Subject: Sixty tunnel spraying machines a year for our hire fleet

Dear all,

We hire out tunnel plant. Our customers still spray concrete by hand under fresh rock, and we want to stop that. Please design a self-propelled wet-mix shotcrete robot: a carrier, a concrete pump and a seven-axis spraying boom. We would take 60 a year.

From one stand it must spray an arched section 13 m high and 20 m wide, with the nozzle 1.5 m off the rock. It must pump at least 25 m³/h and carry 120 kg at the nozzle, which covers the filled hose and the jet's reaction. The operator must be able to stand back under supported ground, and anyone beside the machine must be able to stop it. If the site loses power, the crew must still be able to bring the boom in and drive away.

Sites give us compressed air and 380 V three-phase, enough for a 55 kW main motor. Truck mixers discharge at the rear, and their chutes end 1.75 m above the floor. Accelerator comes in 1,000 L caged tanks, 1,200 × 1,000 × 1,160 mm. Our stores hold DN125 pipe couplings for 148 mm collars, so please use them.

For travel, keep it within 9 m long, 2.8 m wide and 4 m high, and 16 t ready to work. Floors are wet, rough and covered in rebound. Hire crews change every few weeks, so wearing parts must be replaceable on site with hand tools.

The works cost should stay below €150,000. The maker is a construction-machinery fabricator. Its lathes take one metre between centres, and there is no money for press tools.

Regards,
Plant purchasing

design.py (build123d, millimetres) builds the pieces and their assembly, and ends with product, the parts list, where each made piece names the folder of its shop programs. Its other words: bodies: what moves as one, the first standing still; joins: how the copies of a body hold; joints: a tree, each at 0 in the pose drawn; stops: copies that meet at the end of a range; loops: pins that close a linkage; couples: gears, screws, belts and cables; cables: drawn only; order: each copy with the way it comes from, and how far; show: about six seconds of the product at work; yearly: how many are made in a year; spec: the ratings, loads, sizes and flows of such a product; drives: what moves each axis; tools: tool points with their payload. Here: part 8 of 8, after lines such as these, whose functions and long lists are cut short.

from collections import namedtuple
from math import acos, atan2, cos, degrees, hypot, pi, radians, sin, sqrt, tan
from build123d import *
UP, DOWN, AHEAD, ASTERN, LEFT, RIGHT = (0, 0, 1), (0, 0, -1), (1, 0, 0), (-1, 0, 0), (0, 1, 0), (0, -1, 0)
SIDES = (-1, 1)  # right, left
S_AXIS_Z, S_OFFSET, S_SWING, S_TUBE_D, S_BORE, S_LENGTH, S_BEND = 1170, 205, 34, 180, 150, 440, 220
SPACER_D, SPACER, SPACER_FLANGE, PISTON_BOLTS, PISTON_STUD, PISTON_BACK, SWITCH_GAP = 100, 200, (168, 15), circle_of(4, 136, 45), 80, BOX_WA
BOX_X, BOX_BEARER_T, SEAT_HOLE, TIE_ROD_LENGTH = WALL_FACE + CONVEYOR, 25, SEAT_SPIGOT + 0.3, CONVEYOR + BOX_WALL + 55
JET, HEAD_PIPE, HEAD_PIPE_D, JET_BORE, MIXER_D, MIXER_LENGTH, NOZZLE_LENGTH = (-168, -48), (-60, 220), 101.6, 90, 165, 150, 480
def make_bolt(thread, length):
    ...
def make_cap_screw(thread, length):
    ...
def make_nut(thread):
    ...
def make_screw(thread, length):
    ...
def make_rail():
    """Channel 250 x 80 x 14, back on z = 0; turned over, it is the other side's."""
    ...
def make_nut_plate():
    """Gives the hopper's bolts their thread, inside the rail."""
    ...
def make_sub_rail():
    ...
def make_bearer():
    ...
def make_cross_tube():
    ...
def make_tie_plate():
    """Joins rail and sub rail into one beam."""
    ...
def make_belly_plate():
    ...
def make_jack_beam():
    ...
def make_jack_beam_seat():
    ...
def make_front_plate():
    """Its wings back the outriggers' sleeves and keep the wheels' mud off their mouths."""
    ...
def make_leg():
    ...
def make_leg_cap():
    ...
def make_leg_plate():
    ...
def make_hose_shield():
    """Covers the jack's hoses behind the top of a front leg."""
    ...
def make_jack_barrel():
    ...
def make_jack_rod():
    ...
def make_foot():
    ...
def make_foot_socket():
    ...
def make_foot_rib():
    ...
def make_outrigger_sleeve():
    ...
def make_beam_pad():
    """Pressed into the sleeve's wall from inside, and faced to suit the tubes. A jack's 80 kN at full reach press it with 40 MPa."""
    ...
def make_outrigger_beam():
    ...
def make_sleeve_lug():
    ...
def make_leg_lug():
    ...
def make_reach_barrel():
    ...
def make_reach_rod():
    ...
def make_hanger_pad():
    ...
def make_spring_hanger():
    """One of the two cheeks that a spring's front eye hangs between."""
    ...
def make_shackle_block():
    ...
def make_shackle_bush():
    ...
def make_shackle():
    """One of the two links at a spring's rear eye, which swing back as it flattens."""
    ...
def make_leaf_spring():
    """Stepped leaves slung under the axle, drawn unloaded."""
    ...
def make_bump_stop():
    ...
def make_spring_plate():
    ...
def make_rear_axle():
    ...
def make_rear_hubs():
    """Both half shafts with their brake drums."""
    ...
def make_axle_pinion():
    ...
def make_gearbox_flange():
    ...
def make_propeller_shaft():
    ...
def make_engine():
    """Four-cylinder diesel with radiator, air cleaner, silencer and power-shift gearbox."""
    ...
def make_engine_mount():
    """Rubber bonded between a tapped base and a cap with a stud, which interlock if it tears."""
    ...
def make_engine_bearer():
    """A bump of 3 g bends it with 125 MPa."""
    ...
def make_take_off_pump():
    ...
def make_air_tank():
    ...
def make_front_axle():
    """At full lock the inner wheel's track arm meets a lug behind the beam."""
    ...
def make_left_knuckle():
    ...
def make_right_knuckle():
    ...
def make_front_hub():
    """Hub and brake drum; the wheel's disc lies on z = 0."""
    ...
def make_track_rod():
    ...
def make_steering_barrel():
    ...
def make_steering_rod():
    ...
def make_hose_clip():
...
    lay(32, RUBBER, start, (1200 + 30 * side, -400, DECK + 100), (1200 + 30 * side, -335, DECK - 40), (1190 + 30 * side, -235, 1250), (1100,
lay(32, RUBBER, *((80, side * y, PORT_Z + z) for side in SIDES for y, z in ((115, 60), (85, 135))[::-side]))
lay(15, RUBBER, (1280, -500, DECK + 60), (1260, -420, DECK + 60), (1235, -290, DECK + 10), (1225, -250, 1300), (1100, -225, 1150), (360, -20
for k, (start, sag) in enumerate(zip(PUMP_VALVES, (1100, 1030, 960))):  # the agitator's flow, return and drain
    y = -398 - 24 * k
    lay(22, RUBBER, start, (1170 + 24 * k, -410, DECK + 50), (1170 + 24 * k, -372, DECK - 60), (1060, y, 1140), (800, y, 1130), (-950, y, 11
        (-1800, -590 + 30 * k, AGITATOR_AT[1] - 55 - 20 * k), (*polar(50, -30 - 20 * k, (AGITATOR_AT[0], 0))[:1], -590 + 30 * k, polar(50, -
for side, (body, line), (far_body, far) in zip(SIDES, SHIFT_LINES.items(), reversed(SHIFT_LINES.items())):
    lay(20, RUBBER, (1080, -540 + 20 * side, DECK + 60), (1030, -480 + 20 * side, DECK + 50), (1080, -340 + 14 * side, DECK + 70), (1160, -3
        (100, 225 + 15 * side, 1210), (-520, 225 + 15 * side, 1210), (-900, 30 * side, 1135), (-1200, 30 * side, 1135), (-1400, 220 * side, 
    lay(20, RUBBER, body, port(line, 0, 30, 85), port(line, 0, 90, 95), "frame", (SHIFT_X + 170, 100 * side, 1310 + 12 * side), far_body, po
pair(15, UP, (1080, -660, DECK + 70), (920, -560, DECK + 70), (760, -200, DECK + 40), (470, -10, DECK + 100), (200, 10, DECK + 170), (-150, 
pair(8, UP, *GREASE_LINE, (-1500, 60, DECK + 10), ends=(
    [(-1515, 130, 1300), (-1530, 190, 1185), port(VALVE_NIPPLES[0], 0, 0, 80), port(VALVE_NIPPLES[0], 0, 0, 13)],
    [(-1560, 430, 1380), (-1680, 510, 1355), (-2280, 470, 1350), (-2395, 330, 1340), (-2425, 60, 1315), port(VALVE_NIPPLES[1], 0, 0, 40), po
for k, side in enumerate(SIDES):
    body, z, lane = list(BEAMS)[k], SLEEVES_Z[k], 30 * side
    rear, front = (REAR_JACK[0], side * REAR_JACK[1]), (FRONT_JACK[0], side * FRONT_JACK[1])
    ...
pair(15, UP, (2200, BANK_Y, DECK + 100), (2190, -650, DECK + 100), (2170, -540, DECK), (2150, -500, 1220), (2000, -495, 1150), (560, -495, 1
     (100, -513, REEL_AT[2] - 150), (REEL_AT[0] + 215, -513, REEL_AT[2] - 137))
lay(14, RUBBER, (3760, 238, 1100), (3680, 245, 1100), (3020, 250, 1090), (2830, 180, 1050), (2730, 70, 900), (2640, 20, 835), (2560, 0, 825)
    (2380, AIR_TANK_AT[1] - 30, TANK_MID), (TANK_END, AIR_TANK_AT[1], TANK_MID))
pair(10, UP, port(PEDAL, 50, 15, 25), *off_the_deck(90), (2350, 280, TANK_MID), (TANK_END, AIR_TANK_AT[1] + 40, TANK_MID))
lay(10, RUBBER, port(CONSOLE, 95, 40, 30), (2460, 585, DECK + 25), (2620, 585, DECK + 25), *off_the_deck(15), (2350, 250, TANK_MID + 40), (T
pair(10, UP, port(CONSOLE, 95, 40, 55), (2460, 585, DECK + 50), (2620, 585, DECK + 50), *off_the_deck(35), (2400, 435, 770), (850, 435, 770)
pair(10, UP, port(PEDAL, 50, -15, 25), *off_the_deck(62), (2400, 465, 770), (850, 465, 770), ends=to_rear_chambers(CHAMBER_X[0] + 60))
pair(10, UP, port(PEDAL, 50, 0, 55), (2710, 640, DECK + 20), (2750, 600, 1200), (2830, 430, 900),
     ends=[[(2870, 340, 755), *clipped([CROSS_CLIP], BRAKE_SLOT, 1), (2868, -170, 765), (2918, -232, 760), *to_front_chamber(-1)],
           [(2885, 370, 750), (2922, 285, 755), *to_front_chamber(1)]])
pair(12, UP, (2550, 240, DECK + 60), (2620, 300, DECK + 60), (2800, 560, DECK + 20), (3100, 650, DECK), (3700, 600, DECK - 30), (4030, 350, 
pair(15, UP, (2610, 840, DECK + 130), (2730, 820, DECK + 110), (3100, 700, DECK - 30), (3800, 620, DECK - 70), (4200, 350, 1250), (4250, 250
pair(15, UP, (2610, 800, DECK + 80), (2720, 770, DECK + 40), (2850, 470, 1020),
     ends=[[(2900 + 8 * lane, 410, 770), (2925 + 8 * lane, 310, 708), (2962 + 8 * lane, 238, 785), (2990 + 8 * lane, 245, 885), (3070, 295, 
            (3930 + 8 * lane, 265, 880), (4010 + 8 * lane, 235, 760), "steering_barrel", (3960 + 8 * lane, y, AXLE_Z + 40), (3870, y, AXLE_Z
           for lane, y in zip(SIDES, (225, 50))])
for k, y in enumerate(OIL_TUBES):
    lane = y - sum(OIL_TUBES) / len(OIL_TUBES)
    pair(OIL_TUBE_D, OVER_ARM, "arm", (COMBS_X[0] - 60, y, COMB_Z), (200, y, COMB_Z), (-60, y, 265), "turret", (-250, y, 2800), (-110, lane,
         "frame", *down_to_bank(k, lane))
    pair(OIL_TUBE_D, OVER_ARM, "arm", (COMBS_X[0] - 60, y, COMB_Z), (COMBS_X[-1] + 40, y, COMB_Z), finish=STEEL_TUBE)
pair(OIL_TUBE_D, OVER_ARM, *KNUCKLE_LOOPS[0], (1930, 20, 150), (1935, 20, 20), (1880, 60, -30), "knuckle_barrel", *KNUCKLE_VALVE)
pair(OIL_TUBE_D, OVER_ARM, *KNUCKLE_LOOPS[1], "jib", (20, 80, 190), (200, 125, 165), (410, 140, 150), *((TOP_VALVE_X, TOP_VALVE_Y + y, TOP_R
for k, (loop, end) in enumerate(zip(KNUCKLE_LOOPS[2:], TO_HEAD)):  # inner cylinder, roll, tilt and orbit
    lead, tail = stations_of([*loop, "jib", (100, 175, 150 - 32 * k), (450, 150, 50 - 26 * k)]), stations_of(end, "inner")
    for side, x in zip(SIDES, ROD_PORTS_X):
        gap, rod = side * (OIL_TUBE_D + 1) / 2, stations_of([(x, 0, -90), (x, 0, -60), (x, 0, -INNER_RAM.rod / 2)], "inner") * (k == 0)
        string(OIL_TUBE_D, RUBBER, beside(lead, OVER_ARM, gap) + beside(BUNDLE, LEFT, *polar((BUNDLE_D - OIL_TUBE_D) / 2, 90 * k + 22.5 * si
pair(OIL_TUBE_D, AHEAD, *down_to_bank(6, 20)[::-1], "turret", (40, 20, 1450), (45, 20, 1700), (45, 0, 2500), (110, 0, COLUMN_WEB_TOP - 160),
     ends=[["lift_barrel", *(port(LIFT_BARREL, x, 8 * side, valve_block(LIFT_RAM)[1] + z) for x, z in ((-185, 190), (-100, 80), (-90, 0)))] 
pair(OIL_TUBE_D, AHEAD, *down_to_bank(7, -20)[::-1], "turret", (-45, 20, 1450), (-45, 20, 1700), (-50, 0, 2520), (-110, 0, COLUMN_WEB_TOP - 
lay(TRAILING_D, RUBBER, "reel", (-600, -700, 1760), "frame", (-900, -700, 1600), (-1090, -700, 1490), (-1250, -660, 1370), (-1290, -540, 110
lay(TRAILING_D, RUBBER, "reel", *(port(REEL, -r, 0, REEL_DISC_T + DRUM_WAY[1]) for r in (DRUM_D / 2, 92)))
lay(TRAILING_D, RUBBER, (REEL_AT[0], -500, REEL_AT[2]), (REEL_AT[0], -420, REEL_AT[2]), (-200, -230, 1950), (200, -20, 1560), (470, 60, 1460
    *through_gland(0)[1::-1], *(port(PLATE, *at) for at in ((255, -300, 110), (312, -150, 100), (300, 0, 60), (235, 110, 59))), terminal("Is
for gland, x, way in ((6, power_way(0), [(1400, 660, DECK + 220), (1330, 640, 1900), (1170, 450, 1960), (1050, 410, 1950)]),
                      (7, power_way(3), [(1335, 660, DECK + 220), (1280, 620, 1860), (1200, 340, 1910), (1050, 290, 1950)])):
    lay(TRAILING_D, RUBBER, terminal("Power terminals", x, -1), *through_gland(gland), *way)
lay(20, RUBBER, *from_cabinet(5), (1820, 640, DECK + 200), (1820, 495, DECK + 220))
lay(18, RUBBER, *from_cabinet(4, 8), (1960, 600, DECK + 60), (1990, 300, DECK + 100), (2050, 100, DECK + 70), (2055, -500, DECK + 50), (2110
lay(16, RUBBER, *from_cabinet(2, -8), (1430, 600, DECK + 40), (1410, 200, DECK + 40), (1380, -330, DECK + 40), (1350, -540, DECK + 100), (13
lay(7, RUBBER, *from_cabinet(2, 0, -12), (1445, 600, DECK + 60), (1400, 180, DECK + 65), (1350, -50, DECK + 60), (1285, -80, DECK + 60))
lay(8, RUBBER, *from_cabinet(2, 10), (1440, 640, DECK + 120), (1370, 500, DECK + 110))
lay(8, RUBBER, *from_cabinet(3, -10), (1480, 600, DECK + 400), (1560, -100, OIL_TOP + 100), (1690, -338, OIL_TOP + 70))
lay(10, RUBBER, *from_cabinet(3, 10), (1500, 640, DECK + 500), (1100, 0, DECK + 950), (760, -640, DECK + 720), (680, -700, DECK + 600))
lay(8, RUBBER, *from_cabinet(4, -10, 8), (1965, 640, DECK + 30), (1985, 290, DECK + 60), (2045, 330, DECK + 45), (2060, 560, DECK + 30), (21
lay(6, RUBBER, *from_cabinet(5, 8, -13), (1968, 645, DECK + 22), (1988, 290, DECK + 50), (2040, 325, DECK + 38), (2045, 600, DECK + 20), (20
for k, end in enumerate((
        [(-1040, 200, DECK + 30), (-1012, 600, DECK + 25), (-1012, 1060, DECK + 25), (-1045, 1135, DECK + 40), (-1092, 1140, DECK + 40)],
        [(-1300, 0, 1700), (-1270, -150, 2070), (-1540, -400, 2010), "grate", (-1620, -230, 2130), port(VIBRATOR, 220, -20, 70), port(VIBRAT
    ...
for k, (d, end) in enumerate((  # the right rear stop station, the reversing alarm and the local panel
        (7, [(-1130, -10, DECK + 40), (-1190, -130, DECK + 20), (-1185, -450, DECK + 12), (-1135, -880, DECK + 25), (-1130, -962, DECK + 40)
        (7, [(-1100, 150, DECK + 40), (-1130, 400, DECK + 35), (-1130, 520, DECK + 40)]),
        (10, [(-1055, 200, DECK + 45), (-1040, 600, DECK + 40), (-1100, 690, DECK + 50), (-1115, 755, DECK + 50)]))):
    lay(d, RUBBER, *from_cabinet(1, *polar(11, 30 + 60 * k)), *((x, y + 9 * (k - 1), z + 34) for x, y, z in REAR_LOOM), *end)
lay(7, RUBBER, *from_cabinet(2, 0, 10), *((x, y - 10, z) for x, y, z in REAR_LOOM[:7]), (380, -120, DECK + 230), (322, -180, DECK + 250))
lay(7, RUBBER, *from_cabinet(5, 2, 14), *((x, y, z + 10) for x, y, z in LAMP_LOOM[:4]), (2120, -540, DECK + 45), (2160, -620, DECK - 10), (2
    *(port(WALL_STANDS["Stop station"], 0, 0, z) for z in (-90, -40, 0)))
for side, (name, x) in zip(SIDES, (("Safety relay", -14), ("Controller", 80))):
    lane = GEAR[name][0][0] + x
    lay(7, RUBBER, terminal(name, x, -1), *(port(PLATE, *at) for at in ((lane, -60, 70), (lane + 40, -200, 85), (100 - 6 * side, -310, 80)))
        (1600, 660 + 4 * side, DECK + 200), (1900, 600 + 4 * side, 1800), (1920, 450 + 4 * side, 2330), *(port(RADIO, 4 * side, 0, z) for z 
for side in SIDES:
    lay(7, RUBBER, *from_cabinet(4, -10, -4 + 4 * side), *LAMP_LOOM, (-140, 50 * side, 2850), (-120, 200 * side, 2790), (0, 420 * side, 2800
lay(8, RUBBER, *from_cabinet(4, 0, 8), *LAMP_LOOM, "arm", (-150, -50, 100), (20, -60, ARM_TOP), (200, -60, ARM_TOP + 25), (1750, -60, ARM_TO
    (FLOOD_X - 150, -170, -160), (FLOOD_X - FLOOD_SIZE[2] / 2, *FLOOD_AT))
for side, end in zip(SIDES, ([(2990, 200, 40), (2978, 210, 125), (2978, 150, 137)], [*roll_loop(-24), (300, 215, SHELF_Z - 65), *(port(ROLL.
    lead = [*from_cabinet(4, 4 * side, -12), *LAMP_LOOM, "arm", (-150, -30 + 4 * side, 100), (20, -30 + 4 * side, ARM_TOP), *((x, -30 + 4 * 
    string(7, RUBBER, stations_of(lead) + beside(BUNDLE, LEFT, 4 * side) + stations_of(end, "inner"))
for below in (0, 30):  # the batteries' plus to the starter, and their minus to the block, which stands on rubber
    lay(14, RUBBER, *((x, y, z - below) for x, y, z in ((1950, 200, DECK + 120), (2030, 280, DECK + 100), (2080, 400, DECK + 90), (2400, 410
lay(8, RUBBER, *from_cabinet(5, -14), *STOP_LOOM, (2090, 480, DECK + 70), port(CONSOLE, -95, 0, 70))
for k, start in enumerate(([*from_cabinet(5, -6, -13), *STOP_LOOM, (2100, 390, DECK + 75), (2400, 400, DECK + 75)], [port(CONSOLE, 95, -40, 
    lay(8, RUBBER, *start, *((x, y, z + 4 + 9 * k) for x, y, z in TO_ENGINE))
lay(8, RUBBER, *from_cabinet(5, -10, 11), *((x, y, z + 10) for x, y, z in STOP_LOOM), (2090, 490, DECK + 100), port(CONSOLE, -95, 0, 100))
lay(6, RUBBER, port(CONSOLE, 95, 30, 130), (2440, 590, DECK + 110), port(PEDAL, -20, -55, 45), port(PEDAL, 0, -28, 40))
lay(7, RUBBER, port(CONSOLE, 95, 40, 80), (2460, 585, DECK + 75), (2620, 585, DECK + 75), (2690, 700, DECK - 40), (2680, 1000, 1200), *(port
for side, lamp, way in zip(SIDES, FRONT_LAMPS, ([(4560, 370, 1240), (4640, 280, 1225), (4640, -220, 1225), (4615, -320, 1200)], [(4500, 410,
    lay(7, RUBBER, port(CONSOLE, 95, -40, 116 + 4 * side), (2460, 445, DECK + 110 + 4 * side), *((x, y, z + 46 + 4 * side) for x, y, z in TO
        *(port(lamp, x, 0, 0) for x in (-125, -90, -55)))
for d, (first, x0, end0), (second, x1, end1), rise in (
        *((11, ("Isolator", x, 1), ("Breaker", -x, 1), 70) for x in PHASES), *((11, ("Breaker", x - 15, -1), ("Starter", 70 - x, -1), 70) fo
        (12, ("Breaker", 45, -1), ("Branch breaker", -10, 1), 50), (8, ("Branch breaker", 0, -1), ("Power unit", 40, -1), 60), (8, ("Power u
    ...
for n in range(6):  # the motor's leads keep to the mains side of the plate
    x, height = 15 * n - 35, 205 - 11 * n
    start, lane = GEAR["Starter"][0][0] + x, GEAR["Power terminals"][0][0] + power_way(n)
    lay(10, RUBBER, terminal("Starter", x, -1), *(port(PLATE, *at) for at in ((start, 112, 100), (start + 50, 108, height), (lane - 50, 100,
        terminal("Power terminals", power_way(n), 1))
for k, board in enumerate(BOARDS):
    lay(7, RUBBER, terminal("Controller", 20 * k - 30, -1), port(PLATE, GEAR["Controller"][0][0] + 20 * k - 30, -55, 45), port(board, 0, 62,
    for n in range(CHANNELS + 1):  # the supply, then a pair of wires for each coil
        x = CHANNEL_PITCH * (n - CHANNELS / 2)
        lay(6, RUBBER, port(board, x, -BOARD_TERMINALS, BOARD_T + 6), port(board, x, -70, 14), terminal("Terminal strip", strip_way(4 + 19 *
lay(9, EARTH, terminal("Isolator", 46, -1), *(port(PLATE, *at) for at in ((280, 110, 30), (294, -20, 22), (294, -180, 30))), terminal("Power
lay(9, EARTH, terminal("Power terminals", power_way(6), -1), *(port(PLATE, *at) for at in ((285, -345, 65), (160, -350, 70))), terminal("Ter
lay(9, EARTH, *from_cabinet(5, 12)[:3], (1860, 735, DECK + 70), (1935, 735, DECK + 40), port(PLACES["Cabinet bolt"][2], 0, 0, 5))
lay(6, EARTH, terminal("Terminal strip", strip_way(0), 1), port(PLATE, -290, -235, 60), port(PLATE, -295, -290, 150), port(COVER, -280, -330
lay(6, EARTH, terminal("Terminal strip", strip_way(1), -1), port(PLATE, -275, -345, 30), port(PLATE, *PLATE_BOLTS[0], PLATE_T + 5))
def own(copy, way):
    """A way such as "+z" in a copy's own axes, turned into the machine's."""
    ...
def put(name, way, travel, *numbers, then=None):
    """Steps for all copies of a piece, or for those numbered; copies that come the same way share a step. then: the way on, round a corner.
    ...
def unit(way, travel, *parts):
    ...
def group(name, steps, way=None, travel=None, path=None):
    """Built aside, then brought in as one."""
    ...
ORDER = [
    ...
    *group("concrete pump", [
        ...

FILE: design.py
        *group("outlet", [
            *put("Outlet housing", UP, 20),
            *put("Outlet flange", ASTERN, 40),
            *put("Outlet cone", ASTERN, 20),
            *group("outlet bush", [
                *put("Outlet bush", UP, 20),
                *put("Bush seal", ASTERN, 20),
            ], way=AHEAD, travel=100),
            *put("Lip seal", "+z", 90),
            *put("Journal seal", "+z", 30),
            *put("Bush retainer", AHEAD, 20),
            *put("Retainer bolt", "+z", 50),
            *put("Grease nipple", ASTERN, 20, 2),
        ], way=ASTERN, travel=150),
        *put("Outlet bolt", "+z", 80),
        *put("Shaft lip seal", AHEAD, 100, 1),
        *put("Shaft lip seal", AHEAD, 90, 2),
        *put("S-bush", AHEAD, 80),
        *put("Shaft seal", "+z", 70),
        *put("Grease nipple", LEFT, 20, 1),
        *put("S-shaft", AHEAD, 250),
        *put("Shaft washer", UP, 150),
        *put("S-shaft bolt", "+z", 62, then=UP),
        *group("crank and cylinders", [
            *group("crank", [
                *put("Crank", UP, 20),
                *put("Crank hub", AHEAD, 20),
                *put("Crank pin", ASTERN, 50),
            ], way=UP, travel=20),
            unit(ASTERN, 60, "Shift barrel-1", "Shift rod-1"),
            unit(ASTERN, 60, "Shift barrel-2", "Shift rod-2"),
            *put("Eye washer", ASTERN, 30, 3, 4),
            *put("Eye bolt", "+z", 40, 3, 4),
        ], way=AHEAD, travel=230),
        *put("Eye washer", AHEAD, 30, 1, 2),
        *put("Eye bolt", "+z", 40, 1, 2),
        *put("Nut washer", AHEAD, 100),
        *put("Adjusting nut", AHEAD, 90, 1),
        *put("Adjusting nut", AHEAD, 60, 2),
        *group("agitator", [
            *put("Agitator tube", UP, 20),
            *put("Paddle", RIGHT, 130, 2),
            *put("Paddle", LEFT, 130, 3),
            *put("Paddle", RIGHT, 70, 1),
            *put("Paddle", LEFT, 70, 4),
            *put("Paddle blade", "+x", 120),
            *put("Agitator socket", RIGHT, 20, 1),
            *put("Agitator socket", LEFT, 20, 2),
        ], way=UP, travel=20),
        unit(RIGHT, 140, "Agitator motor-1", "Agitator shaft-1"),
        unit(LEFT, 140, "Agitator bearing-1", "Agitator journal-1"),
        *put("Agitator bolt", "+z", 230),
        *put("Grate buffer", UP, 30),
        *group("grate", [
            *put("Grate", UP, 20),
            *put("Grate handle", UP, 20),
            *put("Grate eye", UP, 20),
            *put("Vibrator leg", UP, 20),
            *put("Vibrator shelf", UP, 70),
            *put("Grate bush", "+z", 60),
            *put("Vibrator", "+z", 20),
            *put("Vibrator bolt", "+z", 35),
            *group("vibrator guard", [
                *put("Vibrator guard", UP, 20, 1),
                *put("Vibrator guard", LEFT, 20, 2),
            ], way=own("Vibrator-1", "+z"), travel=160),
            *put("Guard bolt", "+z", 30),
        ], path=[[0, 0, 30], [0, 42, 105], [0, 0, 65], [-900, 0, 0]]),
        *put("Grate bolt", "+z", 120, then=UP),
        *put("Grate nut", "+z", 25, then=UP),
        *put("Grate switch", "+z", 20),
        *put("Grate switch screw", "+z", 70),
        *put("Tube seal", "+z", 30, 1, 2),
        *put("Tie rod", "+z", 40),
        *put("Conveying tube", AHEAD, 40),
        *group("water box", [
            *put("Box back", UP, 20),
            *put("Tube seat", ASTERN, 40, 3, 4),
            *put("Box trough", AHEAD, 20),
            *put("Box front", AHEAD, 20),
            *put("Tube seal", "+z", 30, 3, 4),
            unit(AHEAD, 570, "Pump barrel-1", "Pump rod-1"),
            unit(AHEAD, 970, "Pump barrel-2", "Pump rod-2"),
            *put("Pump barrel bolt", "+z", 470),
            *put("Piston stud", ASTERN, 60),
            *group("right piston", [
                *put("Piston spacer", UP, 20, 1),
                *put("Piston", ASTERN, 20, 1),
                *put("Piston bolt", "+z", 230, *range(1, 5)),
            ], way=ASTERN, travel=60),
            *group("left piston", [
                *put("Piston spacer", UP, 20, 2),
                *put("Piston", ASTERN, 20, 2),
                *put("Piston bolt", "+z", 230, *range(5, 9)),
            ], way=ASTERN, travel=60),
            *group("stroke switches", [
                *put("Switch bar", UP, 20),
                *put("Stroke switch", UP, 40),
                *put("Switch nut", "+z", 70),
            ], way=UP, travel=110),
            *put("Switch bar bolt", "+z", 30),
        ], way=AHEAD, travel=820),
        *put("Tie rod nut", "+z", 60, then=UP),
    ], way=ASTERN, travel=2390),
    *put("Hopper bolt", "+z", 50, then=DOWN),
    *put("Drain cock", DOWN, 120),
    *put("Hatch cover", UP, 20),
    *put("Hatch bolt", "+z", 30),
    *put("Accumulator", UP, 20),
    *put("Accumulator bolt", "+z", 30),
    *group("power pack", [
        unit(UP, 20, "Motor-1", "Motor shaft-1"),
        unit(RIGHT, 150, "Pump stack-1", "Pump shaft-1"),
        *put("Bell housing bolt", "+z", 60),
    ], way=UP, travel=40),
    *put("Motor bolt", "+z", 50),
    *group("oil tank", [
        *put("Oil tank shell", UP, 20),
        *put("Oil tank back", ASTERN, 20),
        *put("Oil tank front", AHEAD, 20),
        *put("Oil tank lid", UP, 20),
        *put("Oil tank foot", DOWN, 20),
        *put("Suction stub", ASTERN, 20),
        *put("Take-off stub", DOWN, 20),
        *put("Return filter", UP, 340),
        *put("Filter bolt", "+z", 130),
    ], way=UP, travel=90),
    *put("Oil tank bolt", "+z", 40),
    *group("cabinet", [
        *put("Cabinet", UP, 20),
        *group("switch panel", [
            *put("Mounting plate", UP, 20),
            *put("Board post", "-z", 30),
            *put("Valve driver", LEFT, 20),
            *put("Board screw", "+z", 20),
            *put("Isolator", LEFT, 20),
            *put("Breaker", LEFT, 20),
            *put("Starter", LEFT, 20),
            *put("Power unit", LEFT, 20),
            *put("Relay block", LEFT, 20),
            *put("Branch breaker", LEFT, 20),
            *put("Valve contactor", LEFT, 20),
            *put("Safety relay", LEFT, 20),
            *put("Controller", LEFT, 20),
            *put("Power terminals", LEFT, 20),
            *put("Terminal strip", LEFT, 20),
            *put("Switchgear screw", "+z", 140),
        ], way=LEFT, travel=250),
        *put("Plate bolt", "+z", 260),
        *group("cabinet cover", [
            *put("Cabinet cover", UP, 20),
            *put("Isolator handle", LEFT, 120),
            *put("Handle screw", "+z", 130),
        ], way=LEFT, travel=120),
        *put("Cabinet cover bolt", "+z", 30),
    ], way=UP, travel=20),
    *put("Cabinet bolt", "+z", 209),
    *put("Oil cooler", UP, 20),
    *put("Oil cooler bolt", "+z", 440),
    *put("Pump valve block", UP, 20),
    *put("Pump valve block bolt", "+z", 260),
    *put("Grease pump", UP, 20),
    *put("Grease pump bolt", "+z", 180),
    *put("Battery box", UP, 20),

    *put("Battery box bolt", "+z", 300),
    *put("Boom valve bank", LEFT, 770),
    *put("Boom valve bank bolt", "+z", 340),
    *put("Fuel tank", UP, 20),
    *put("Fuel tank bolt", "+z", 400),
    *put("Seat", UP, 20),
    *put("Seat bolt", "+z", 326),
    *put("Steering column", UP, 20),
    *put("Steering column bolt", "+z", 440),
    *put("Brake pedal", UP, 20),
    *put("Brake pedal bolt", "+z", 220),
    *put("Throttle pedal", UP, 20),
    *put("Throttle pedal bolt", "+z", 220),
    *put("Drive console", UP, 20),
    *put("Drive console bolt", "+z", 420),
    *put("Dosing pump", UP, 20),
    *put("Dosing pump bolt", "+z", 330),
    *put("Air valve set", UP, 20),
    *put("Air valve set bolt", "+z", 30),
    *put("Stop station", "+z", 20),
    *put("Stop station bolt", "+z", 110),
    *put("Horn", "+z", 20),
    *put("Horn bolt", "+z", 80),

    *({"put": COPIES["Wall nut"][4 * k:4 * k + 4], "path": [[-120, 0, 0], [0, 0, 60], [0, -705 * side, 0], [0, 0, -900]]} for k, side in enumerate(SIDES)),
    *put("Reversing alarm", UP, 20),
    *put("Reversing alarm bolt", "+z", 100),
    *put("Local panel", UP, 20),
    *put("Local panel bolt", "+z", 260),
    *put("Radio transmitter", UP, 20),
    *put("Radio transmitter bolt", "+z", 210),
    *group("hood", [
        *put("Hood side", UP, 20),
        *put("Hood back", ASTERN, 20),
        *put("Hood front", AHEAD, 20),
        *put("Hood roof", UP, 160),
        *put("Door stop", DOWN, 220, 7, 8),
        *group("hood door 1", [
            *put("Hood door", UP, 20, 1),
            *put("Filter mat", LEFT, 20, 1),
        ], way=RIGHT, travel=20),
        *group("hood door 2", [
            *put("Hood door", UP, 20, 2),
            *put("Filter mat", RIGHT, 20, 2),
        ], way=LEFT, travel=20),
        unit(RIGHT, 20, "Hinge frame-13", "Hinge leaf-13"),
        unit(RIGHT, 20, "Hinge frame-14", "Hinge leaf-14"),
        unit(LEFT, 20, "Hinge frame-15", "Hinge leaf-15"),
        unit(LEFT, 20, "Hinge frame-16", "Hinge leaf-16"),
        unit(LEFT, 30, "Latch dish-5", "Latch handle-5"),
        *put("Latch screw", "+z", 30, 9, 10),
        unit(RIGHT, 30, "Latch dish-6", "Latch handle-6"),
        *put("Latch screw", "+z", 30, 11, 12),
        unit(DOWN, 860, "Strut foot-1", "Strut head-1", "Strut barrel-1", "Strut rod-1"),
        unit(DOWN, 860, "Strut foot-2", "Strut head-2", "Strut barrel-2", "Strut rod-2"),
    ], way=UP, travel=20),
    *put("Hood bolt", "+z", 440),
    *put("Radio receiver", AHEAD, 20),
    *put("Receiver screw", "+z", 80),
    unit(UP, 20, "Slew inner ring-1", "Slew outer ring-1"),
    *put("Inner ring bolt", "+z", 100),
    *group("turret", [
        *put("Turntable", UP, 20),
        *put("Column web", UP, 20),
        *put("Column cheek", AHEAD, 650),
        *put("Column gusset", "+x", 460),
        *put("Pivot hub", RIGHT, 220, 1),
        *put("Ram boss", "+z", 90, 1, 2),
        *put("Lamp arm", "+y", 20),
        *put("Lamp guard", UP, 20, 1, 2),
    ], way=UP, travel=20),
    *put("Outer ring bolt", "+z", 70, then=UP),
    *put("Access plug", UP, 30),
    *put("Pivot bush", "+z", 70, 1, 2),
    *put("Grease nipple", ASTERN, 20, 3),
    unit(UP, 120, "Slew gearbox-1", "Slew pinion-1"),
    *put("Gearbox bolt", "+z", 350),
    *put("Work lamp", ASTERN, 120),
    *put("Lamp bolt", "+z", 50),
    unit(UP, 150, "Lift barrel-1", "Lift rod-1"),
    *put("Ram pin", RIGHT, 280, 1),
    *group("main arm", [
        *put("Arm cheek", UP, 20, 1),
        *put("Arm floor", LEFT, 20),
        *put("Arm bulkhead", ASTERN, 220),
        *put("Arm roof", "+z", 30),
        *put("Arm cheek", LEFT, 20, 2),
        *put("Pivot boss", "+z", 20),
        *put("Ram boss", "+z", 100, *range(3, 7)),
        *put("Tube comb", ASTERN, 50),
        unit(AHEAD, 150, "Knuckle barrel-1", "Knuckle rod-1"),
        *put("Ram pin", RIGHT, 280, 3),
    ], way=UP, travel=520),
    *put("Pivot pin", RIGHT, 340, 1),
    *put("Ram pin", RIGHT, 280, 2),
    *group("upper arm", [
        *put("Outer tube", UP, 20),
        *put("Jib cheek", "-y", 200),
        *put("Pivot hub", RIGHT, 210, 2),
        *put("Ram boss", "+z", 80, 7, 8),
        *put("Top ram lug", "+y", 30),
        *put("Mouth collar", "+z", 70),
        *put("Flood yoke", RIGHT, 20),
        *put("Sling eye", RIGHT, 20, 1),
        *put("Clamp pad", LEFT, 20, 1, 2, 3),
        *put("Pivot bush", "+z", 70, 3, 4),
        *put("Grease nipple", "+z", 20, 4),
        *group("sliding tubes", [
            *put("Middle tube", UP, 20),
            *put("Tail plate", "-z", 40),
            *put("Middle flange", "+z", 20),
            *put("Sling eye", AHEAD, 20, 2),
            *put("Hose hanger", LEFT, 30),
            unit("+z", 20, "Inner barrel-1", "Inner rod-1"),
            *put("Inner ram bolt", "+z", 60, 1),
            *put("Tail button", "+z", 20, *range(1, 6)),
            *group("inner tube", [
                *put("Inner tube", UP, 20),
                *put("Inner flange", "+z", 20),
                *put("Clamp pad", LEFT, 30, 4),
                *put("Tail button", "+z", 20, *range(6, 10)),
            ], way=own("Inner tube-1", "+x"), travel=2780),
            *put("Mouth pad", "+x", 150, *range(6, 10), then="+z"),
            *put("Pad shim", "+x", 150, *range(6, 10), then="+z"),
            *put("Pad bolt", "+z", 30, *range(11, 19)),
            *put("Inner ram bolt", "+z", 60, 2),
        ], way=own("Middle tube-1", "+x"), travel=1620),
        *put("Mouth pad", "+x", 150, *range(1, 6), then="+z"),
        *put("Pad shim", "+x", 150, *range(1, 6), then="+z"),
        *put("Pad bolt", "+z", 30, *range(1, 11)),
        unit(RIGHT, 150, "Top barrel-1", "Top rod-1"),
        *put("Top ram bolt", "+z", 60),
        *put("Root cover", "+z", 160),
        *put("Root cover bolt", "+z", 30),
        unit("+z", 20, "Head drive case-1", "Head drive ring-1"),
        *put("Head drive bolt", "+z", 50, *range(1, 5)),
        *put("Middle shield", ASTERN, 130),
        *put("Shield bolt", "+z", 30, *range(1, 5)),
        *put("Inner shield", "-x", 30),
        *put("Shield bolt", "+z", 30, *range(5, 9)),
        *put("Floodlight", "-x", 80),
        *put("Flood bolt", "+z", 40),
        *put("Bundle clamp", LEFT, 30),
        *put("Bundle bolt", "+z", 90),
    ], way=UP, travel=240),
    *put("Pivot pin", RIGHT, 340, 2),
    *put("Ram pin", RIGHT, 280, 4),
    *put("Keeper", UP, 120, 1),
    *put("Keeper", "-y", 140, 2),
    *put("Keeper", "-y", 160, 3),
    *put("Keeper", ASTERN, 110, 4),
    *put("Keeper", ASTERN, 110, 5),
    *put("Keeper", "+y", 120, 6),
    *put("Keeper bolt", "+z", 40),
    *group("roll bracket", [
        *put("Roll plate", UP, 20),
        *put("Roll shelf", AHEAD, 20),
        *put("Roll rib", UP, 170),
    ], way=own("Roll plate-1", "+z"), travel=20),
    *put("Head ring bolt", "+z", 50, *range(1, 7)),
    unit("+z", 20, "Head drive case-2", "Head drive ring-2"),
    *put("Head drive bolt", "+z", 50, *range(5, 9)),
    *group("spraying head", [
        *put("Carrier", UP, 20),
        *put("Gimbal lug", DOWN, 70),
        *put("Orbit lug", AHEAD, 70),
        *group("nozzle", [
            *put("Cradle", UP, 20),
            *put("Stem", "+z", 30),
            *put("Head pipe", "+z", 140),
            *put("Head tail", "+z", 20),
            *put("Mixing body", "+z", 20),
            *put("Air ring", "+z", 90),
            *put("Nozzle", "+z", 20),
            *put("Nozzle ring", "+z", 500),
            *put("Nozzle bolt", "+z", 500),
            *put("Non-return valve", "+z", 30),
            unit("-z", 20, "Gimbal yoke-1", "Gimbal yoke-2", "Gimbal cross-1"),
            *put("Cradle bolt", "+z", 50),
            unit("+z", 40, "Orbit inner ring-1", "Orbit outer ring-1"),
            *put("Eccentric", own("Stem-1", "+z"), 40),
        ], way=own("Cradle-1", "-y"), travel=110),
        *put("Gimbal bolt", "+z", 40),
        unit("+z", 50, "Orbit motor-1", "Orbit shaft-1"),
        *put("Orbit bolt", "+z", 150),
        *put("Orbit pin", "-z", 100),
    ], way=own("Carrier-1", "-z"), travel=20),
    *put("Head ring bolt", "+z", 50, *range(7, 13)),
    *group("cable reel", [
        *put("Reel base", UP, 20),
        *put("Reel stand", UP, 20),
        *put("Reel rib", LEFT, 280),
        unit(RIGHT, 20, "Reel drive case-1", "Reel drive ring-1"),
        *put("Reel drive bolt", "+z", 50),
        *group("reel", [
            *put("Reel hub disc", UP, 20),
            *put("Reel drum", RIGHT, 20),
            *put("Reel rim disc", RIGHT, 20),
            *put("Reel spoke", "+z", 20),
            *put("Reel hoop", RIGHT, 40, 1),
            *put("Reel hoop", RIGHT, 40, 2),
        ], way=RIGHT, travel=20),
        *put("Reel bolt", "+z", 40),
        unit(RIGHT, 110, "Slip ring stem-1", "Slip ring case-1"),
        *put("Slip ring bolt", "+z", 260),
        *put("Slip stem bolt", "+z", 40),
        {"put": ["Cable coil-1"], "in_place": "wound"},
        *put("Reel cover", RIGHT, 20),
        *put("Cover screw", "+z", 30),
    ], way=UP, travel=20),
    *put("Reel stand bolt", "+z", 40),
    *put("Tank stand", UP, 20),
    *put("Tank stand bolt", "+z", 130),
    unit(UP, 20, "Tank pallet-1", "Tank cage-1", "Tank bottle-1", "Tank placard-1"),
    *put("Tank bolt", "+z", 170),
    *put("Gasket", ASTERN, 20, 1),
    *put("Elbow", ASTERN, 20),
    *put("Coupling half", LEFT, 90, 1),
    *put("Coupling half", RIGHT, 90, 2),
    *put("Coupling bolt", "+z", 110, 1, 2),
    *put("Coupling nut", "+z", 60, 1, 2),
    *put("Lower band", UP, 20),
    *put("Stay bolt", "+z", 40),
    *put("Gasket", RIGHT, 20, 2),
    *group("riser", [
        *put("Riser pipe", UP, 20),
        *put("Collar", UP, 160, 1, 2),
    ], way=UP, travel=180),
    *put("Coupling half", ASTERN, 90, 3),
    *put("Coupling half", AHEAD, 100, 4),
    *put("Coupling bolt", "+z", 70, 3, 4, then=LEFT),
    *put("Coupling nut", "+z", 60, 3, 4),
    *put("Upper band", "+y", 80),
    *put("Coupling bolt", "+z", 100, 9, 10),
    *put("Coupling nut", "+z", 50, 9, 10),
    *put("Gasket", "+z", 20, 3),
    *group("knee", [
        *put("Knee pipe", UP, 20),
        *put("Collar", "+z", 20, 3, 4),
    ], way=UP, travel=160),
    *put("Coupling half", "+y", 90, 5),
    *put("Coupling half", "+y", 90, 6),
    *put("Coupling bolt", "+z", 70, 6, then=UP),
    *put("Coupling bolt", "+z", 70, 5, then=DOWN),
    *put("Coupling nut", "+z", 50, 5, 6),
    *put("Gasket", UP, 160, 4),
    *group("main pipe", [
        *put("Main pipe", UP, 20),
        *put("Reducer", ASTERN, 20),
        *put("Hose tail", AHEAD, 20),
    ], way=UP, travel=160),
    *put("Coupling half", RIGHT, 90, 7),
    *put("Coupling half", LEFT, 90, 8),
    *put("Coupling bolt", "+z", 70, 8, then=UP),
    *put("Coupling bolt", "+z", 70, 7, then=DOWN),
    *put("Coupling nut", "+z", 60, 7, 8),
    *put("Pipe strap", UP, 175, then=RIGHT),
    *put("Strap bolt", "+z", 175, then=RIGHT),
    *put("Hose gasket", "+z", 20),
    *put("Hose cuff", "-z", 20),
    *put("Hose clamp", "+y", 80, 1, 3),
    *put("Hose clamp", "+y", 80, 2, 4),
    *put("Hose clamp bolt", "+z", 70),
    *put("Hose clamp nut", "+z", 50),
]


if __name__ == "__main__":
    assembly = Compound(children=[
        *copies("Rail", make_rail()),  # Rail
        *copies("Nut plate", make_nut_plate()),  # Nut plate
        *copies("Sub rail", make_sub_rail()),  # Sub rail
        *copies("Cross tube", make_cross_tube()),  # Cross tube
        *copies("Tie plate", make_tie_plate()),  # Tie plate
        *copies("Belly plate", make_belly_plate()),  # Belly plate
        *copies("Bearer", make_bearer()),  # Bearer
        *copies("Jack beam", make_jack_beam()),  # Jack beam
        *copies("Jack beam seat", make_jack_beam_seat()),  # Jack beam seat
        *copies("Front plate", make_front_plate()),  # Front plate
        *copies("Leg", make_leg()),  # Leg
        *copies("Leg cap", make_leg_cap()),  # Leg cap
        *copies("Leg plate", make_leg_plate()),  # Leg plate
        *copies("Jack barrel", make_jack_barrel()),  # Jack barrel
        *copies("Jack rod", make_jack_rod()),  # Jack rod
        *copies("Foot", make_foot()),  # Foot
        *copies("Foot socket", make_foot_socket()),  # Foot socket
        *copies("Foot rib", make_foot_rib()),  # Foot rib
        *copies("Foot bolt", make_bolt(12, 130)),  # Foot bolt
        *copies("Outrigger sleeve", make_outrigger_sleeve()),  # Outrigger sleeve
        *copies("Outrigger beam", make_outrigger_beam()),  # Outrigger beam
        *copies("Beam pad", make_beam_pad()),  # Beam pad
        *copies("Hose shield", make_hose_shield()),  # Hose shield
        *copies("Sleeve lug", make_sleeve_lug()),  # Sleeve lug
        *copies("Leg lug", make_leg_lug()),  # Leg lug
        *copies("Reach barrel", make_reach_barrel()),  # Reach barrel
        *copies("Reach rod", make_reach_rod()),  # Reach rod
        *copies("Spring hanger", make_spring_hanger()),  # Spring hanger
        *copies("Hanger pad", make_hanger_pad()),  # Hanger pad
        *copies("Shackle block", make_shackle_block()),  # Shackle block
        *copies("Shackle bush", make_shackle_bush()),  # Shackle bush
        *copies("Shackle", make_shackle()),  # Shackle
        *copies("Leaf spring", make_leaf_spring()),  # Leaf spring
        *copies("Spring eye bolt", make_bolt(20, 120)),  # Spring eye bolt
        *copies("Spring plate", make_spring_plate()),  # Spring plate
        *copies("Axle bolt", make_bolt(20, 180)),  # Axle bolt
        *copies("Bump stop", make_bump_stop()),  # Bump stop
        *copies("Rear axle", make_rear_axle()),  # Rear axle
        *copies("Rear hubs", make_rear_hubs()),  # Rear hubs
        *copies("Axle pinion", make_axle_pinion()),  # Axle pinion
        *copies("Engine", make_engine()),  # Engine
        *copies("Gearbox flange", make_gearbox_flange()),  # Gearbox flange
        *copies("Engine bearer", make_engine_bearer()),  # Engine bearer
        *copies("Engine mount", make_engine_mount()),  # Engine mount
        *copies("Take-off pump", make_take_off_pump()),  # Take-off pump
        *copies("Air tank", make_air_tank()),  # Air tank
        *copies("Propeller shaft", make_propeller_shaft()),  # Propeller shaft
        *copies("Front axle", make_front_axle()),  # Front axle
        *copies("Right knuckle", make_right_knuckle()),  # Right knuckle
        *copies("Left knuckle", make_left_knuckle()),  # Left knuckle
        *copies("Front hub", make_front_hub()),  # Front hub
        *copies("Track rod", make_track_rod()),  # Track rod
        *copies("Steering barrel", make_steering_barrel()),  # Steering barrel
        *copies("Steering rod", make_steering_rod()),  # Steering rod
        *copies("Hose clip", make_hose_clip()),  # Hose clip
        *copies("Wheel", make_wheel()),  # Wheel
        *copies("Tyre", make_tyre()),  # Tyre
        *copies("Rear wheel bolt", make_bolt(20, 55)),  # Rear wheel bolt
        *copies("Front wheel bolt", make_bolt(20, 45)),  # Front wheel bolt
        *copies("Rear deck", make_rear_deck()),  # Rear deck
        *copies("Middle deck", make_middle_deck()),  # Middle deck
        *copies("Front deck", make_front_deck()),  # Front deck
        *copies("Hatch cover", make_hatch_cover()),  # Hatch cover
        *copies("Skirt", make_skirt()),  # Skirt
        *copies("Wheel arch", make_wheel_arch()),  # Wheel arch
        *copies("Rear tray", make_rear_tray()),  # Rear tray
        *copies("Front tray", make_front_tray()),  # Front tray
        *copies("Rear wall", make_rear_wall()),  # Rear wall
        *copies("Front wall", make_front_wall()),  # Front wall
        *copies("Rear bar", make_rear_bar()),  # Rear bar
        *copies("Visor", make_visor()),  # Visor
        *copies("Visor cheek", make_visor_cheek()),  # Visor cheek
        *copies("Tail lamp", make_tail_lamp()),  # Tail lamp
        *copies("Tail lamp screw", make_screw(4, 12)),  # Tail lamp screw
        *copies("Step post", make_step_post()),  # Step post
        *copies("Step beam", make_step_beam()),  # Step beam
        *copies("Long post", make_long_post()),  # Long post
        *copies("Short post", make_short_post()),  # Short post
        *copies("Canopy", make_canopy()),  # Canopy
        *copies("Mudguard", make_mudguard()),  # Mudguard
        *copies("Small door", make_small_door()),  # Small door
        *copies("First leaf", make_first_leaf()),  # First leaf
        *copies("Second leaf", make_second_leaf()),  # Second leaf
        *copies("Side panel", make_side_panel()),  # Side panel
        *copies("Mullion", make_mullion()),  # Mullion
        *copies("Lap tab", make_lap_tab()),  # Lap tab
        *copies("Door stop", make_door_stop()),  # Door stop
        *copies("Hinge frame", make_hinge_frame()),  # Hinge frame
        *copies("Hinge leaf", make_hinge_leaf()),  # Hinge leaf
        *copies("Latch dish", make_latch_dish()),  # Latch dish
        *copies("Latch handle", make_latch_handle()),  # Latch handle
        *copies("Hood roof", make_hood_roof()),  # Hood roof
        *copies("Hood side", make_hood_side()),  # Hood side
        *copies("Hood back", make_hood_back()),  # Hood back
        *copies("Hood front", make_hood_front()),  # Hood front
        *copies("Hood door", make_hood_door()),  # Hood door
        *copies("Filter mat", make_filter_mat()),  # Filter mat
        *copies("Strut foot", make_strut_foot()),  # Strut foot
        *copies("Strut head", make_strut_head()),  # Strut head
        *copies("Strut barrel", make_strut_barrel()),  # Strut barrel
        *copies("Strut rod", make_strut_rod()),  # Strut rod
        *copies("Rest post", make_rest_post()),  # Rest post
        *copies("Rest cap", make_rest_cap()),  # Rest cap
        *copies("Rest neck", make_rest_neck()),  # Rest neck
        *copies("Saddle", make_saddle()),  # Saddle
        *copies("Rest guard", make_rest_guard()),  # Rest guard
        *copies("Rest hook", make_rest_hook()),  # Rest hook
        *copies("Cable guide", make_cable_guide()),  # Cable guide
        *copies("Guide leg", make_guide_leg()),  # Guide leg
        *copies("Guide bar", make_guide_bar()),  # Guide bar
        *copies("Tank stand", make_tank_stand()),  # Tank stand
        *copies("Tank pallet", make_tank_pallet()),  # Tank pallet
        *copies("Tank cage", make_tank_cage()),  # Tank cage
        *copies("Tank bottle", make_tank_bottle()),  # Tank bottle
        *copies("Tank placard", make_tank_placard()),  # Tank placard
        *copies("Reel base", make_reel_base()),  # Reel base
        *copies("Reel stand", make_reel_stand()),  # Reel stand
        *copies("Reel rib", make_reel_rib()),  # Reel rib
        *copies("Reel hub disc", make_reel_hub_disc()),  # Reel hub disc
        *copies("Reel drum", make_reel_drum()),  # Reel drum
        *copies("Reel rim disc", make_reel_rim_disc()),  # Reel rim disc
        *copies("Reel spoke", make_reel_spoke()),  # Reel spoke
        *copies("Reel hoop", make_reel_hoop()),  # Reel hoop
        *copies("Reel cover", make_reel_cover()),  # Reel cover
        *copies("Cable coil", make_cable_coil()),  # Cable coil
        *copies("Slip ring stem", make_slip_ring_stem()),  # Slip ring stem
        *copies("Slip ring case", make_slip_ring_case()),  # Slip ring case
        *copies("Slip stem bolt", make_bolt(6, 25)),  # Slip stem bolt
        *copies("Reel drive case", make_reel_drive_case()),  # Reel drive case
        *copies("Reel drive ring", make_reel_drive_ring()),  # Reel drive ring
        *copies("Tub front", make_tub_front()),  # Tub front
        *copies("Tub back", make_tub_back()),  # Tub back
        *copies("Outlet pad", make_outlet_pad()),  # Outlet pad
        *copies("Right tub side", make_right_tub_side()),  # Right tub side
        *copies("Left tub side", make_left_tub_side()),  # Left tub side
        *copies("Tub floor", make_tub_floor()),  # Tub floor
        *copies("Tub frame", make_tub_frame()),  # Tub frame
        *copies("Hopper arm", make_hopper_arm()),  # Hopper arm
        *copies("Flare side", make_flare_side()),  # Flare side
        *copies("Flare back", make_flare_back()),  # Flare back
        *copies("Splash wall", make_splash_wall()),  # Splash wall
        *copies("Cheek post", make_cheek_post()),  # Cheek post
        *copies("Cheek hook", make_cheek_hook()),  # Cheek hook
        *copies("Side rim", make_side_rim()),  # Side rim
        *copies("Back rim", make_back_rim()),  # Back rim
        *copies("Grate post", make_grate_post()),  # Grate post
        *copies("Grate buffer", make_grate_buffer()),  # Grate buffer
        *copies("Grate lug", make_grate_lug()),  # Grate lug
        *copies("Grate stop", make_grate_stop()),  # Grate stop
        *copies("Grate", make_grate()),  # Grate
        *copies("Grate handle", make_grate_handle()),  # Grate handle
        *copies("Grate eye", make_grate_eye()),  # Grate eye
        *copies("Grate bush", make_grate_bush()),  # Grate bush
        *copies("Grate switch", make_grate_switch()),  # Grate switch
        *copies("Vibrator leg", make_vibrator_leg()),  # Vibrator leg
        *copies("Vibrator shelf", make_vibrator_shelf()),  # Vibrator shelf
        *copies("Vibrator guard", make_vibrator_guard()),  # Vibrator guard
        *copies("Vibrator", make_vibrator()),  # Vibrator
        *copies("Drain seat", make_drain_seat()),  # Drain seat
        *copies("Drain door", make_drain_door()),  # Drain door
        *copies("Drain spring", make_drain_spring()),  # Drain spring
        *copies("Drain pivot bolt", make_bolt(20, 35)),  # Drain pivot bolt
        *copies("Agitator pad", make_agitator_pad()),  # Agitator pad
        *copies("Agitator tube", make_agitator_tube()),  # Agitator tube
        *copies("Paddle", make_paddle()),  # Paddle
        *copies("Paddle blade", make_paddle_blade()),  # Paddle blade
        *copies("Agitator socket", make_agitator_socket()),  # Agitator socket
        *copies("Agitator motor", make_agitator_motor()),  # Agitator motor
        *copies("Agitator shaft", make_agitator_shaft()),  # Agitator shaft
        *copies("Agitator bearing", make_agitator_bearing()),  # Agitator bearing
        *copies("Agitator journal", make_agitator_journal()),  # Agitator journal
        *copies("Wear plate", make_wear_plate()),  # Wear plate
        *copies("Wear seal", make_wear_seal()),  # Wear seal
        *copies("S-tube", make_s_tube()),  # S-tube
        *copies("S-journal", make_s_journal()),  # S-journal
        *copies("Ring holder", make_ring_holder()),  # Ring holder
        *copies("S-hub plate", make_s_hub_plate()),  # S-hub plate
        *copies("S-arm", make_s_arm()),  # S-arm
        *copies("Ring spring", make_ring_spring()),  # Ring spring
        *copies("Cutting ring", make_cutting_ring()),  # Cutting ring
        *copies("S-shaft", make_s_shaft()),  # S-shaft
        *copies("Shaft washer", make_shaft_washer()),  # Shaft washer
        *copies("S-shaft bolt", make_bolt(24, 60)),  # S-shaft bolt
        *copies("Crank", make_crank()),  # Crank
        *copies("Crank hub", make_crank_hub()),  # Crank hub
        *copies("Nut washer", make_nut_washer()),  # Nut washer
        *copies("Adjusting nut", make_adjusting_nut()),  # Adjusting nut
        *copies("S-boss", make_s_boss()),  # S-boss
        *copies("S-bush", make_s_bush()),  # S-bush
        *copies("Shaft seal", make_shaft_seal()),  # Shaft seal
        *copies("Shaft lip seal", make_shaft_lip_seal()),  # Shaft lip seal
        *copies("Outlet housing", make_outlet_housing()),  # Outlet housing
        *copies("Outlet bush", make_outlet_bush()),  # Outlet bush
        *copies("Bush seal", make_bush_seal()),  # Bush seal
        *copies("Bush retainer", make_bush_retainer()),  # Bush retainer
        *copies("Outlet flange", make_outlet_flange()),  # Outlet flange
        *copies("Outlet cone", make_outlet_cone()),  # Outlet cone
        *copies("Journal seal", make_journal_seal()),  # Journal seal
        *copies("Lip seal", make_lip_seal()),  # Lip seal
        *copies("Crank pin", make_crank_pin()),  # Crank pin
        *copies("Shift post", make_shift_post()),  # Shift post
        *copies("Eye washer", make_eye_washer()),  # Eye washer
        *copies("Shift barrel", make_shift_barrel()),  # Shift barrel
        *copies("Shift rod", make_shift_rod()),  # Shift rod
        *copies("Box bearer", make_box_bearer()),  # Box bearer
        *copies("Tube seat", make_tube_seat()),  # Tube seat
        *copies("Tube seal", make_tube_seal()),  # Tube seal
        *copies("Conveying tube", make_conveying_tube()),  # Conveying tube
        *copies("Box back", make_box_back()),  # Box back
        *copies("Box trough", make_box_trough()),  # Box trough
        *copies("Drain cock", make_drain_cock()),  # Drain cock
        *copies("Box front", make_box_front()),  # Box front
        *copies("Switch bar", make_switch_bar()),  # Switch bar
        *copies("Stroke switch", make_stroke_switch()),  # Stroke switch
        *copies("Tie rod", make_stud(24, TIE_ROD_LENGTH)),  # Tie rod
        *copies("Tie rod nut", make_nut(24)),  # Tie rod nut
        *copies("Pump barrel", make_pump_barrel()),  # Pump barrel
        *copies("Pump rod", make_pump_rod()),  # Pump rod
        *copies("Piston spacer", make_piston_spacer()),  # Piston spacer
        *copies("Piston stud", make_stud(24, PISTON_STUD)),  # Piston stud
        *copies("Piston", make_piston()),  # Piston
        *copies("Elbow", make_elbow()),  # Elbow
        *copies("Riser pipe", make_riser_pipe()),  # Riser pipe
        *copies("Knee pipe", make_knee_pipe()),  # Knee pipe
        *copies("Collar", make_collar()),  # Collar
        *copies("Reducer", make_reducer()),  # Reducer
        *copies("Main pipe", make_main_pipe()),  # Main pipe
        *copies("Hose tail", make_hose_tail()),  # Hose tail
        *copies("Gasket", make_gasket()),  # Gasket
        *copies("Coupling half", make_coupling_half()),  # Coupling half
        *copies("Upper band", make_upper_band()),  # Upper band
        *copies("Lower band", make_lower_band()),  # Lower band
        *copies("Stay pad", make_stay_pad()),  # Stay pad
        *copies("Riser stay", make_riser_stay()),  # Riser stay
        *copies("Pipe saddle", make_pipe_saddle()),  # Pipe saddle
        *copies("Pipe strap", make_pipe_strap()),  # Pipe strap
        *copies("Pedestal base", make_pedestal_base()),  # Pedestal base
        *copies("Pedestal drum", make_pedestal_drum()),  # Pedestal drum
        *copies("Ring seat", make_ring_seat()),  # Ring seat
        *copies("Slew inner ring", make_slew_inner_ring()),  # Slew inner ring
        *copies("Slew outer ring", make_slew_outer_ring()),  # Slew outer ring
        *copies("Slew stop", make_slew_stop()),  # Slew stop
        *copies("Turntable", make_turntable()),  # Turntable
        *copies("Outer ring bolt", make_bolt(20, 60)),  # Outer ring bolt
        *copies("Access plug", make_access_plug()),  # Access plug
        *copies("Slew gearbox", make_slew_gearbox()),  # Slew gearbox
        *copies("Slew pinion", make_slew_pinion()),  # Slew pinion
        *copies("Column cheek", make_column_cheek()),  # Column cheek
        *copies("Column web", make_column_web()),  # Column web
        *copies("Column gusset", make_column_gusset()),  # Column gusset
        *copies("Lamp arm", make_lamp_arm()),  # Lamp arm
        *copies("Lamp guard", make_lamp_guard()),  # Lamp guard
        *copies("Work lamp", make_work_lamp()),  # Work lamp
        *copies("Headlamp", make_headlamp()),  # Headlamp
        *copies("Lamp bolt", make_bolt(10, 35)),  # Lamp bolt
        *copies("Arm cheek", make_arm_cheek()),  # Arm cheek
        *copies("Arm roof", make_arm_roof()),  # Arm roof
        *copies("Arm floor", make_arm_floor()),  # Arm floor
        *copies("Arm bulkhead", make_arm_bulkhead()),  # Arm bulkhead
        *copies("Tube comb", make_tube_comb()),  # Tube comb
        *copies("Pivot hub", make_pivot_hub()),  # Pivot hub
        *copies("Grease nipple", make_grease_nipple()),  # Grease nipple
        *copies("Pivot bush", make_pivot_bush()),  # Pivot bush
        *copies("Pivot boss", make_pivot_boss()),  # Pivot boss
        *copies("Pivot pin", make_pivot_pin()),  # Pivot pin
        *copies("Ram boss", make_ram_boss()),  # Ram boss
        *copies("Ram pin", make_ram_pin()),  # Ram pin
        *copies("Keeper", make_keeper()),  # Keeper
        *copies("Lift barrel", make_lift_barrel()),  # Lift barrel
        *copies("Lift rod", make_lift_rod()),  # Lift rod
        *copies("Knuckle barrel", make_knuckle_barrel()),  # Knuckle barrel
        *copies("Knuckle rod", make_knuckle_rod()),  # Knuckle rod
        *copies("Outer tube", make_outer_tube()),  # Outer tube
        *copies("Middle tube", make_middle_tube()),  # Middle tube
        *copies("Inner tube", make_inner_tube()),  # Inner tube
        *copies("Jib cheek", make_jib_cheek()),  # Jib cheek
        *copies("Top ram lug", make_top_ram_lug()),  # Top ram lug
        *copies("Mouth collar", make_mouth_collar()),  # Mouth collar
        *copies("Root cover", make_root_cover()),  # Root cover
        *copies("Root cover bolt", make_bolt(6, 12)),  # Root cover bolt
        *copies("Flood yoke", make_flood_yoke()),  # Flood yoke
        *copies("Floodlight", make_floodlight()),  # Floodlight
        *copies("Flood bolt", make_bolt(10, 30)),  # Flood bolt
        *copies("Sling eye", make_sling_eye()),  # Sling eye
        *copies("Tail plate", make_tail_plate()),  # Tail plate
        *copies("Middle flange", make_middle_flange()),  # Middle flange
        *copies("Inner flange", make_inner_flange()),  # Inner flange
        *copies("Clamp pad", make_clamp_pad()),  # Clamp pad
        *copies("Hose hanger", make_hose_hanger()),  # Hose hanger
        *copies("Bundle clamp", make_bundle_clamp()),  # Bundle clamp
        *copies("Bundle bolt", make_bolt(8, 80)),  # Bundle bolt
        *copies("Middle shield", make_middle_shield()),  # Middle shield
        *copies("Inner shield", make_inner_shield()),  # Inner shield
        *copies("Shield bolt", make_bolt(8, 12)),  # Shield bolt
        *copies("Tail button", make_tail_button()),  # Tail button
        *copies("Pad shim", make_pad_shim()),  # Pad shim
        *copies("Mouth pad", make_mouth_pad()),  # Mouth pad
        *copies("Top barrel", make_top_barrel()),  # Top barrel
        *copies("Top rod", make_top_rod()),  # Top rod
        *copies("Inner barrel", make_inner_barrel()),  # Inner barrel
        *copies("Inner rod", make_inner_rod()),  # Inner rod
        *copies("Head drive case", make_head_drive_case()),  # Head drive case
        *copies("Head drive ring", make_head_drive_ring()),  # Head drive ring
        *copies("Roll plate", make_roll_plate()),  # Roll plate
        *copies("Roll shelf", make_roll_shelf()),  # Roll shelf
        *copies("Roll rib", make_roll_rib()),  # Roll rib
        *copies("Carrier", make_carrier()),  # Carrier
        *copies("Gimbal lug", make_gimbal_lug()),  # Gimbal lug
        *copies("Orbit lug", make_orbit_lug()),  # Orbit lug
        *copies("Gimbal yoke", make_gimbal_yoke()),  # Gimbal yoke
        *copies("Gimbal cross", make_gimbal_cross()),  # Gimbal cross
        *copies("Orbit motor", make_orbit_motor()),  # Orbit motor
        *copies("Orbit shaft", make_orbit_shaft()),  # Orbit shaft
        *copies("Eccentric", make_eccentric()),  # Eccentric
        *copies("Orbit pin", make_orbit_pin()),  # Orbit pin
        *copies("Orbit outer ring", make_orbit_outer_ring()),  # Orbit outer ring
        *copies("Orbit inner ring", make_orbit_inner_ring()),  # Orbit inner ring
        *copies("Cradle", make_cradle()),  # Cradle
        *copies("Stem", make_stem()),  # Stem
        *copies("Head pipe", make_head_pipe()),  # Head pipe
        *copies("Head tail", make_head_tail()),  # Head tail
        *copies("Mixing body", make_mixing_body()),  # Mixing body
        *copies("Air ring", make_air_ring()),  # Air ring
        *copies("Non-return valve", make_non_return_valve()),  # Non-return valve
        *copies("Nozzle", make_nozzle()),  # Nozzle
        *copies("Nozzle ring", make_nozzle_ring()),  # Nozzle ring
        *copies("Hose cuff", make_hose_cuff()),  # Hose cuff
        *copies("Hose clamp", make_hose_clamp()),  # Hose clamp
        *copies("Hose gasket", make_hose_gasket()),  # Hose gasket

        *copies("Motor bed", make_motor_bed()),  # Motor bed
        *copies("Motor", make_motor()),  # Motor
        *copies("Motor shaft", make_motor_shaft()),  # Motor shaft
        *copies("Pump stack", make_pump_stack()),  # Pump stack
        *copies("Pump shaft", make_pump_shaft()),  # Pump shaft
        *copies("Oil tank shell", make_oil_tank_shell()),  # Oil tank shell
        *copies("Oil tank back", make_oil_tank_back()),  # Oil tank back
        *copies("Oil tank front", make_oil_tank_front()),  # Oil tank front
        *copies("Oil tank lid", make_oil_tank_lid()),  # Oil tank lid
        *copies("Oil tank foot", make_oil_tank_foot()),  # Oil tank foot
        *copies("Suction stub", make_suction_stub()),  # Suction stub
        *copies("Take-off stub", make_take_off_stub()),  # Take-off stub
        *copies("Return filter", make_return_filter()),  # Return filter
        *copies("Oil cooler", make_oil_cooler()),  # Oil cooler
        *copies("Pump valve block", make_pump_valve_block()),  # Pump valve block
        *copies("Accumulator", make_accumulator()),  # Accumulator
        *copies("Grease pump", make_grease_pump()),  # Grease pump
        *copies("Battery box", make_battery_box()),  # Battery box
        *copies("Boom valve bank", make_boom_valve_bank()),  # Boom valve bank
        *copies("Fuel tank", make_fuel_tank()),  # Fuel tank
        *copies("Seat", make_seat()),  # Seat
        *copies("Steering column", make_steering_column()),  # Steering column
        *copies("Brake pedal", make_brake_pedal()),  # Brake pedal
        *copies("Throttle pedal", make_throttle_pedal()),  # Throttle pedal
        *copies("Drive console", make_drive_console()),  # Drive console
        *copies("Dosing pump", make_dosing_pump()),  # Dosing pump
        *copies("Air valve set", make_air_valve_set()),  # Air valve set
        *copies("Stop station", make_stop_station()),  # Stop station
        *copies("Horn", make_horn()),  # Horn
        *copies("Wall nut", make_nut(8)),  # Wall nut
        *copies("Reversing alarm", make_reversing_alarm()),  # Reversing alarm
        *copies("Local panel", make_local_panel()),  # Local panel
        *copies("Radio transmitter", make_radio_transmitter()),  # Radio transmitter
        *copies("Cabinet", make_cabinet()),  # Cabinet
        *copies("Mounting plate", make_mounting_plate()),  # Mounting plate
        *copies("Isolator", make_isolator()),  # Isolator
        *copies("Breaker", make_breaker()),  # Breaker
        *copies("Starter", make_starter()),  # Starter
        *copies("Power unit", make_power_unit()),  # Power unit
        *copies("Relay block", make_relay_block()),  # Relay block
        *copies("Branch breaker", make_branch_breaker()),  # Branch breaker
        *copies("Valve contactor", make_valve_contactor()),  # Valve contactor
        *copies("Safety relay", make_safety_relay()),  # Safety relay
        *copies("Controller", make_controller()),  # Controller
        *copies("Radio receiver", make_radio_receiver()),  # Radio receiver
        *copies("Terminal strip", make_terminal_strip()),  # Terminal strip
        *copies("Power terminals", make_power_terminals()),  # Power terminals
        *copies("Board post", make_board_post()),  # Board post
        *copies("Valve driver", make_valve_driver()),  # Valve driver
        *copies("Board screw", make_screw(3, 8)),  # Board screw
        *copies("Cabinet cover", make_cabinet_cover()),  # Cabinet cover
        *copies("Isolator handle", make_isolator_handle()),  # Isolator handle
        *copies("Bolt M6x16", make_bolt(6, 16)),  # Bolt M6x16
        *copies("Bolt M8x16", make_bolt(8, 16)),  # Bolt M8x16
        *copies("Bolt M8x25", make_bolt(8, 25)),  # Bolt M8x25
        *copies("Bolt M8x35", make_bolt(8, 35)),  # Bolt M8x35
        *copies("Bolt M10x25", make_bolt(10, 25)),  # Bolt M10x25
        *copies("Bolt M12x25", make_bolt(12, 25)),  # Bolt M12x25
        *copies("Bolt M12x30", make_bolt(12, 30)),  # Bolt M12x30
        *copies("Bolt M12x35", make_bolt(12, 35)),  # Bolt M12x35
        *copies("Bolt M12x50", make_bolt(12, 50)),  # Bolt M12x50
        *copies("Bolt M16x40", make_bolt(16, 40)),  # Bolt M16x40
        *copies("Bolt M16x45", make_bolt(16, 45)),  # Bolt M16x45
        *copies("Bolt M16x50", make_bolt(16, 50)),  # Bolt M16x50
        *copies("Bolt M16x80", make_bolt(16, 80)),  # Bolt M16x80
        *copies("Bolt M20x50", make_bolt(20, 50)),  # Bolt M20x50
        *copies("Cap screw M20x80", make_cap_screw(20, 80)),  # Cap screw M20x80
        *copies("Nut M12", make_nut(12)),  # Nut M12
        *copies("Nut M16", make_nut(16)),  # Nut M16
        *copies("Nut M20", make_nut(20)),  # Nut M20
        *copies("Screw M5x10", make_screw(5, 10)),  # Screw M5x10
    ])

product = {
    "name": "Self-propelled wet-mix shotcrete robot",
    "yearly": 60,
    "pieces": PIECES,
    "bodies": BODIES,
    "joins": JOINS,
    "joints": JOINTS,
    "stops": STOPS,
    "loops": LOOPS,
    "couples": COUPLES,
    "drives": DRIVES,
    "tools": [{"on": "Nozzle-1", "at": point(MIXER, 0, 0, MIXER_LENGTH + NOZZLE_LENGTH), "payload_kg": 120}],
    "cables": CABLES,
    "order": ORDER,
    "show": [
        {"move": {"slew": -35, "lift": -20, "knuckle": -15, "head tilt": 70, "orbit": 360, "agitator": 180, "right piston": 700, "left piston": -700}, "seconds": 1.5},
        {"move": {"S-valve": 2 * S_SWING, "orbit": 450, "agitator": 220}, "seconds": 0.4},
        {"move": {"slew": 0, "middle telescope": 900, "inner telescope": 900, "head roll": 80, "orbit": 900, "agitator": 420, "right piston": -300, "left piston": 300}, "seconds": 1.6},
        {"move": {"S-valve": 0, "orbit": 990, "agitator": 460}, "seconds": 0.4},
        {"move": {"slew": 30, "lift": -40, "knuckle": 20, "middle telescope": -500, "inner telescope": -500, "head roll": -60, "head tilt": 0, "orbit": 1440, "agitator": 720,
                  "right piston": 700, "left piston": -700}, "seconds": 2},
    ],
    "spec": {"grams": 14e6, "volts": 380, "watts": 55000},
}
